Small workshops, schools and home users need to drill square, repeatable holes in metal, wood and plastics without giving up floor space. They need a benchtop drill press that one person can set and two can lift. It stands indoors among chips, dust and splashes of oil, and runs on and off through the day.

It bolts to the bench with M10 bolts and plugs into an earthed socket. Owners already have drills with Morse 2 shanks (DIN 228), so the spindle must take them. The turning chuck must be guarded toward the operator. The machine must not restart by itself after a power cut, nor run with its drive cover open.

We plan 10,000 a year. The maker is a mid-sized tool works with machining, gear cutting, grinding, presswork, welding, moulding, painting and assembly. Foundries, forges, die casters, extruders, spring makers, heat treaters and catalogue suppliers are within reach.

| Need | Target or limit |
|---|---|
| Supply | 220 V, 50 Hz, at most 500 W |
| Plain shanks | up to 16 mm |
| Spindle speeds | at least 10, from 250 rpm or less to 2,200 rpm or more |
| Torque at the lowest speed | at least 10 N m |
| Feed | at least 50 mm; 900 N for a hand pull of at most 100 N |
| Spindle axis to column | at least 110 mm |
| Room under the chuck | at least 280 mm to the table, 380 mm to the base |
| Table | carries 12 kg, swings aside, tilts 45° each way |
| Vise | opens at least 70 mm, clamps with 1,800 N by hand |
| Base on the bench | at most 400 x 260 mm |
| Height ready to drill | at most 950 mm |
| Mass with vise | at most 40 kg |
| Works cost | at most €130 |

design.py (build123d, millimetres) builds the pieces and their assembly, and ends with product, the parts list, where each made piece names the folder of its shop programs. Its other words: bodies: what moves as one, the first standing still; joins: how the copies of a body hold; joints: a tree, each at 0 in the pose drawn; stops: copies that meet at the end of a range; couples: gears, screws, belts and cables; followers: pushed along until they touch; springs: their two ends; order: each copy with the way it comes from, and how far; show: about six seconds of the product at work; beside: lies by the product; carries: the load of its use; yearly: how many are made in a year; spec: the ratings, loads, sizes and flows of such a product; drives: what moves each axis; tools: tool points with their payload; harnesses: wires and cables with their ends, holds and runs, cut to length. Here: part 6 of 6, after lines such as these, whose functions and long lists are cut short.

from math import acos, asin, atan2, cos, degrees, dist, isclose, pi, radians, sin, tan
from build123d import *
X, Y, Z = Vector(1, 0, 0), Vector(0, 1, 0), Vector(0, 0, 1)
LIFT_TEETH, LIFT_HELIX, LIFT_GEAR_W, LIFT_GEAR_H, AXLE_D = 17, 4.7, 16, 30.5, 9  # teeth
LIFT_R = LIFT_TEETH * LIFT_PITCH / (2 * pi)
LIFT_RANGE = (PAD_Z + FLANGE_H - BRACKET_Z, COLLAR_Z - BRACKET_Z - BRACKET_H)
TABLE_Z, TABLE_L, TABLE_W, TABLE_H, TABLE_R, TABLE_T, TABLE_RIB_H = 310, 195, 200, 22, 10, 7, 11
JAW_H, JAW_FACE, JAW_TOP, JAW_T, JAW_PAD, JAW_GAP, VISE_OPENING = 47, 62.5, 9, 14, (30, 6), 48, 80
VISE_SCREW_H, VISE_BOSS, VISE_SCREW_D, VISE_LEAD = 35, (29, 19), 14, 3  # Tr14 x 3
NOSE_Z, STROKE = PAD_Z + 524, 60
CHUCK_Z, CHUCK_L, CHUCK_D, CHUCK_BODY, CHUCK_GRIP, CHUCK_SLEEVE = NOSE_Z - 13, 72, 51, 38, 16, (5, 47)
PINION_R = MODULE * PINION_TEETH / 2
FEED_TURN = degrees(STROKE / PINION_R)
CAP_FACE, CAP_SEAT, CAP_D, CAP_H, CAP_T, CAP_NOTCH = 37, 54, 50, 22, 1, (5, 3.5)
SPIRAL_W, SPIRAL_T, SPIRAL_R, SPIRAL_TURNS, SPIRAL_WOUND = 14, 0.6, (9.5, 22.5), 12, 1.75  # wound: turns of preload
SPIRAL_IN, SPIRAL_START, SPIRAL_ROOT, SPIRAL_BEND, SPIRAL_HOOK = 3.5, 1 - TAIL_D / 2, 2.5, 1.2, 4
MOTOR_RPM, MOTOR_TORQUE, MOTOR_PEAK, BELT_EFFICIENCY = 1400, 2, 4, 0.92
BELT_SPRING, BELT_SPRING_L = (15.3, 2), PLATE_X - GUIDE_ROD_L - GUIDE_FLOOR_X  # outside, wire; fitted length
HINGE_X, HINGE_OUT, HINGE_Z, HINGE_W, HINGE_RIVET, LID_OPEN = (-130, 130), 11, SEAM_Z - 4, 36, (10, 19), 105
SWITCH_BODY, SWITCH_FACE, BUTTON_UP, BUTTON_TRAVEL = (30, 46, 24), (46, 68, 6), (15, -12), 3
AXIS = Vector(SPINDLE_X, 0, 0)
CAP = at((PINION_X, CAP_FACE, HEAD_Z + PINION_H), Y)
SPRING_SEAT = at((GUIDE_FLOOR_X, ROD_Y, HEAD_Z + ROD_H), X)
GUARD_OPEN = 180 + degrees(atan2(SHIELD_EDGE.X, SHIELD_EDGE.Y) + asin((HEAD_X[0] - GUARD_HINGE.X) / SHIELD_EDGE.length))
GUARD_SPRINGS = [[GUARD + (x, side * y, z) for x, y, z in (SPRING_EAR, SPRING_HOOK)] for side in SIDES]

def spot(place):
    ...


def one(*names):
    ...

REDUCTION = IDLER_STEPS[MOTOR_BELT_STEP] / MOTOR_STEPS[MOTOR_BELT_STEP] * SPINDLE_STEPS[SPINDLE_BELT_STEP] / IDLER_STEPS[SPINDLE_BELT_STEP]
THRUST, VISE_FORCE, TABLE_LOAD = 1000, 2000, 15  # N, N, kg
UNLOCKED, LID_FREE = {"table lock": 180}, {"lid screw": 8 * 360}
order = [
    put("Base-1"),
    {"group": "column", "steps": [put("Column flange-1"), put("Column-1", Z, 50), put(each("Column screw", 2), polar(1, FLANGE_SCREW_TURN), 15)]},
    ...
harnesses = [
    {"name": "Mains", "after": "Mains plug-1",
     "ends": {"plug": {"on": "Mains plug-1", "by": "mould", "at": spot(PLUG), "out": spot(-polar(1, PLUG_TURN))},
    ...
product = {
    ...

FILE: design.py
    "couples": [
        {"follows": "lift gear", "drive": "crank", "ratio": -1 / LIFT_TEETH, "between": one("Lift gear", "Worm shaft")},
        {"follows": "table lift", "drive": "lift gear", "ratio": -radians(LIFT_R), "between": one("Rack", "Lift gear")},
        {"follows": "vise jaw", "drive": "vise screw", "ratio": VISE_LEAD / 360, "between": one("Vise body", "Vise screw")},
        {"follows": "quill", "drive": "feed", "ratio": radians(PINION_R), "between": one("Quill", "Pinion shaft")},
        {"follows": "sleeve", "drive": "spindle", "ratio": 1, "between": one("Drive sleeve", "Spindle")},
        {"follows": "middle pulley", "drive": "sleeve", "between": one("Middle pulley", "Spindle pulley"), "belt": "Spindle belt-1"},
        {"follows": "motor", "drive": "middle pulley", "between": one("Motor pulley", "Middle pulley"), "belt": "Motor belt-1"},
    ],
    "followers": [{"joint": "interlock", "between": one("Interlock plunger", "Lid screw"), "toward": 1}],
    "springs": [
        {"copy": "Return spring-1", "from": ["frame", spot(CAP * Pos(CAP_D / 2, 0, SPIRAL_IN + SPIRAL_W / 2))],
         "to": ["feed", spot(CAP * Pos(SPIRAL_START, 0, SPIRAL_IN + SPIRAL_W / 2))]},
        {"copy": "Belt spring-1", "from": ["frame", spot(SPRING_SEAT)], "to": ["motor", spot(SPRING_SEAT * Pos(0, 0, BELT_SPRING_L))]},
        *[{"copy": f"Guard spring-{k}", "from": ["quill", spot(ear)], "to": ["guard", spot(hook)]} for k, (ear, hook) in enumerate(GUARD_SPRINGS, 1)],
    ],
    "drives": [{"joint": "spindle", "by": one("Motor case", "Motor shaft"), "rated": round(MOTOR_TORQUE * REDUCTION * BELT_EFFICIENCY, 1),
                "peak": round(MOTOR_PEAK * REDUCTION * BELT_EFFICIENCY, 1), "speed": round(6 * MOTOR_RPM / REDUCTION), "brake": False}],  # with the belts on these steps
    "tools": [{"on": "Chuck body-1", "at": spot(AXIS + Z * (CHUCK_Z - CHUCK_L)), "payload_kg": 0.3},
              {"on": "Table-1", "at": spot(AXIS + Z * TABLE_Z), "payload_kg": TABLE_LOAD}],
    "carries": [{"on": ["Table-1"], "newtons": 10 * TABLE_LOAD}],
    "harnesses": harnesses,
    "beside": ["Mains plug-1"],  # the cord is drawn only as far as the bench
    "order": order,
    "show": [
        {"move": {"table lock": 180, "tilt bolt": 90, "guard": GUARD_OPEN}, "seconds": 0.5},
        {"move": {"crank": 4 * 360, "table swing": 30, "table tilt": -25}, "seconds": 0.9},
        {"move": {"crank": 8 * 360, "table swing": 0, "table tilt": 0, "vise screw": 4 * 360}, "seconds": 0.9},
        {"move": {"table lock": 0, "tilt bolt": 0, "guard": 0}, "seconds": 0.5},
        {"move": {"start": BUTTON_TRAVEL}, "seconds": 0.2},
        {"move": {"start": 0, "spindle": 1440, "feed": FEED_TURN}, "seconds": 1.6, "steady": True},
        {"move": {"spindle": 2160, "feed": 0, "stop": BUTTON_TRAVEL}, "seconds": 0.8, "steady": True},
        {"move": LID_FREE, "seconds": 0.3},
        {"move": {"lid": LID_OPEN}, "seconds": 0.8},
    ],
    "spec": {
        "volts": 220, "watts": 450,
        "grams": 32100,
        "size": [None, None, 820],
        "work": [{"drive": "feed", "by": "hand", "out": "quill", "travel": STROKE, "newtons": THRUST},
                 {"drive": "crank", "by": "hand", "out": "table lift", "travel": LIFT_RANGE[1] - LIFT_RANGE[0], "newtons": 10 * TABLE_LOAD},
                 {"drive": "vise screw", "by": "hand", "out": "vise jaw", "travel": VISE_OPENING, "newtons": VISE_FORCE}],
        "loads": [{"on": "Table-1", "newtons": THRUST + 10 * TABLE_LOAD, "way": [0, 0, -1], "at": spot(AXIS + Z * TABLE_Z)},
                  {"on": "Chuck body-1", "newtons": THRUST, "way": [0, 0, 1], "at": spot(AXIS + Z * (CHUCK_Z - CHUCK_L))}],
        "mates": [["Spindle-1", "MT2 socket"], ["Arbor-1", "MT2 shank"], ["Arbor-1", "B16 arbor"], ["Chuck body-1", "B16 chuck"],
                  ["Spindle-1", "shaft seat 6005"], ["Quill-1", "housing seat 6005"], ["Spindle-1", "shaft seat 6201"], ["Quill-1", "housing seat 6201"],
                  ["Drive sleeve-1", "shaft seat 6004"], ["Head-1", "housing seat 6004"], ["Pulley stud-1", "shaft seat 6201"], ["Middle pulley-1", "housing seat 6201"]],
    },
}
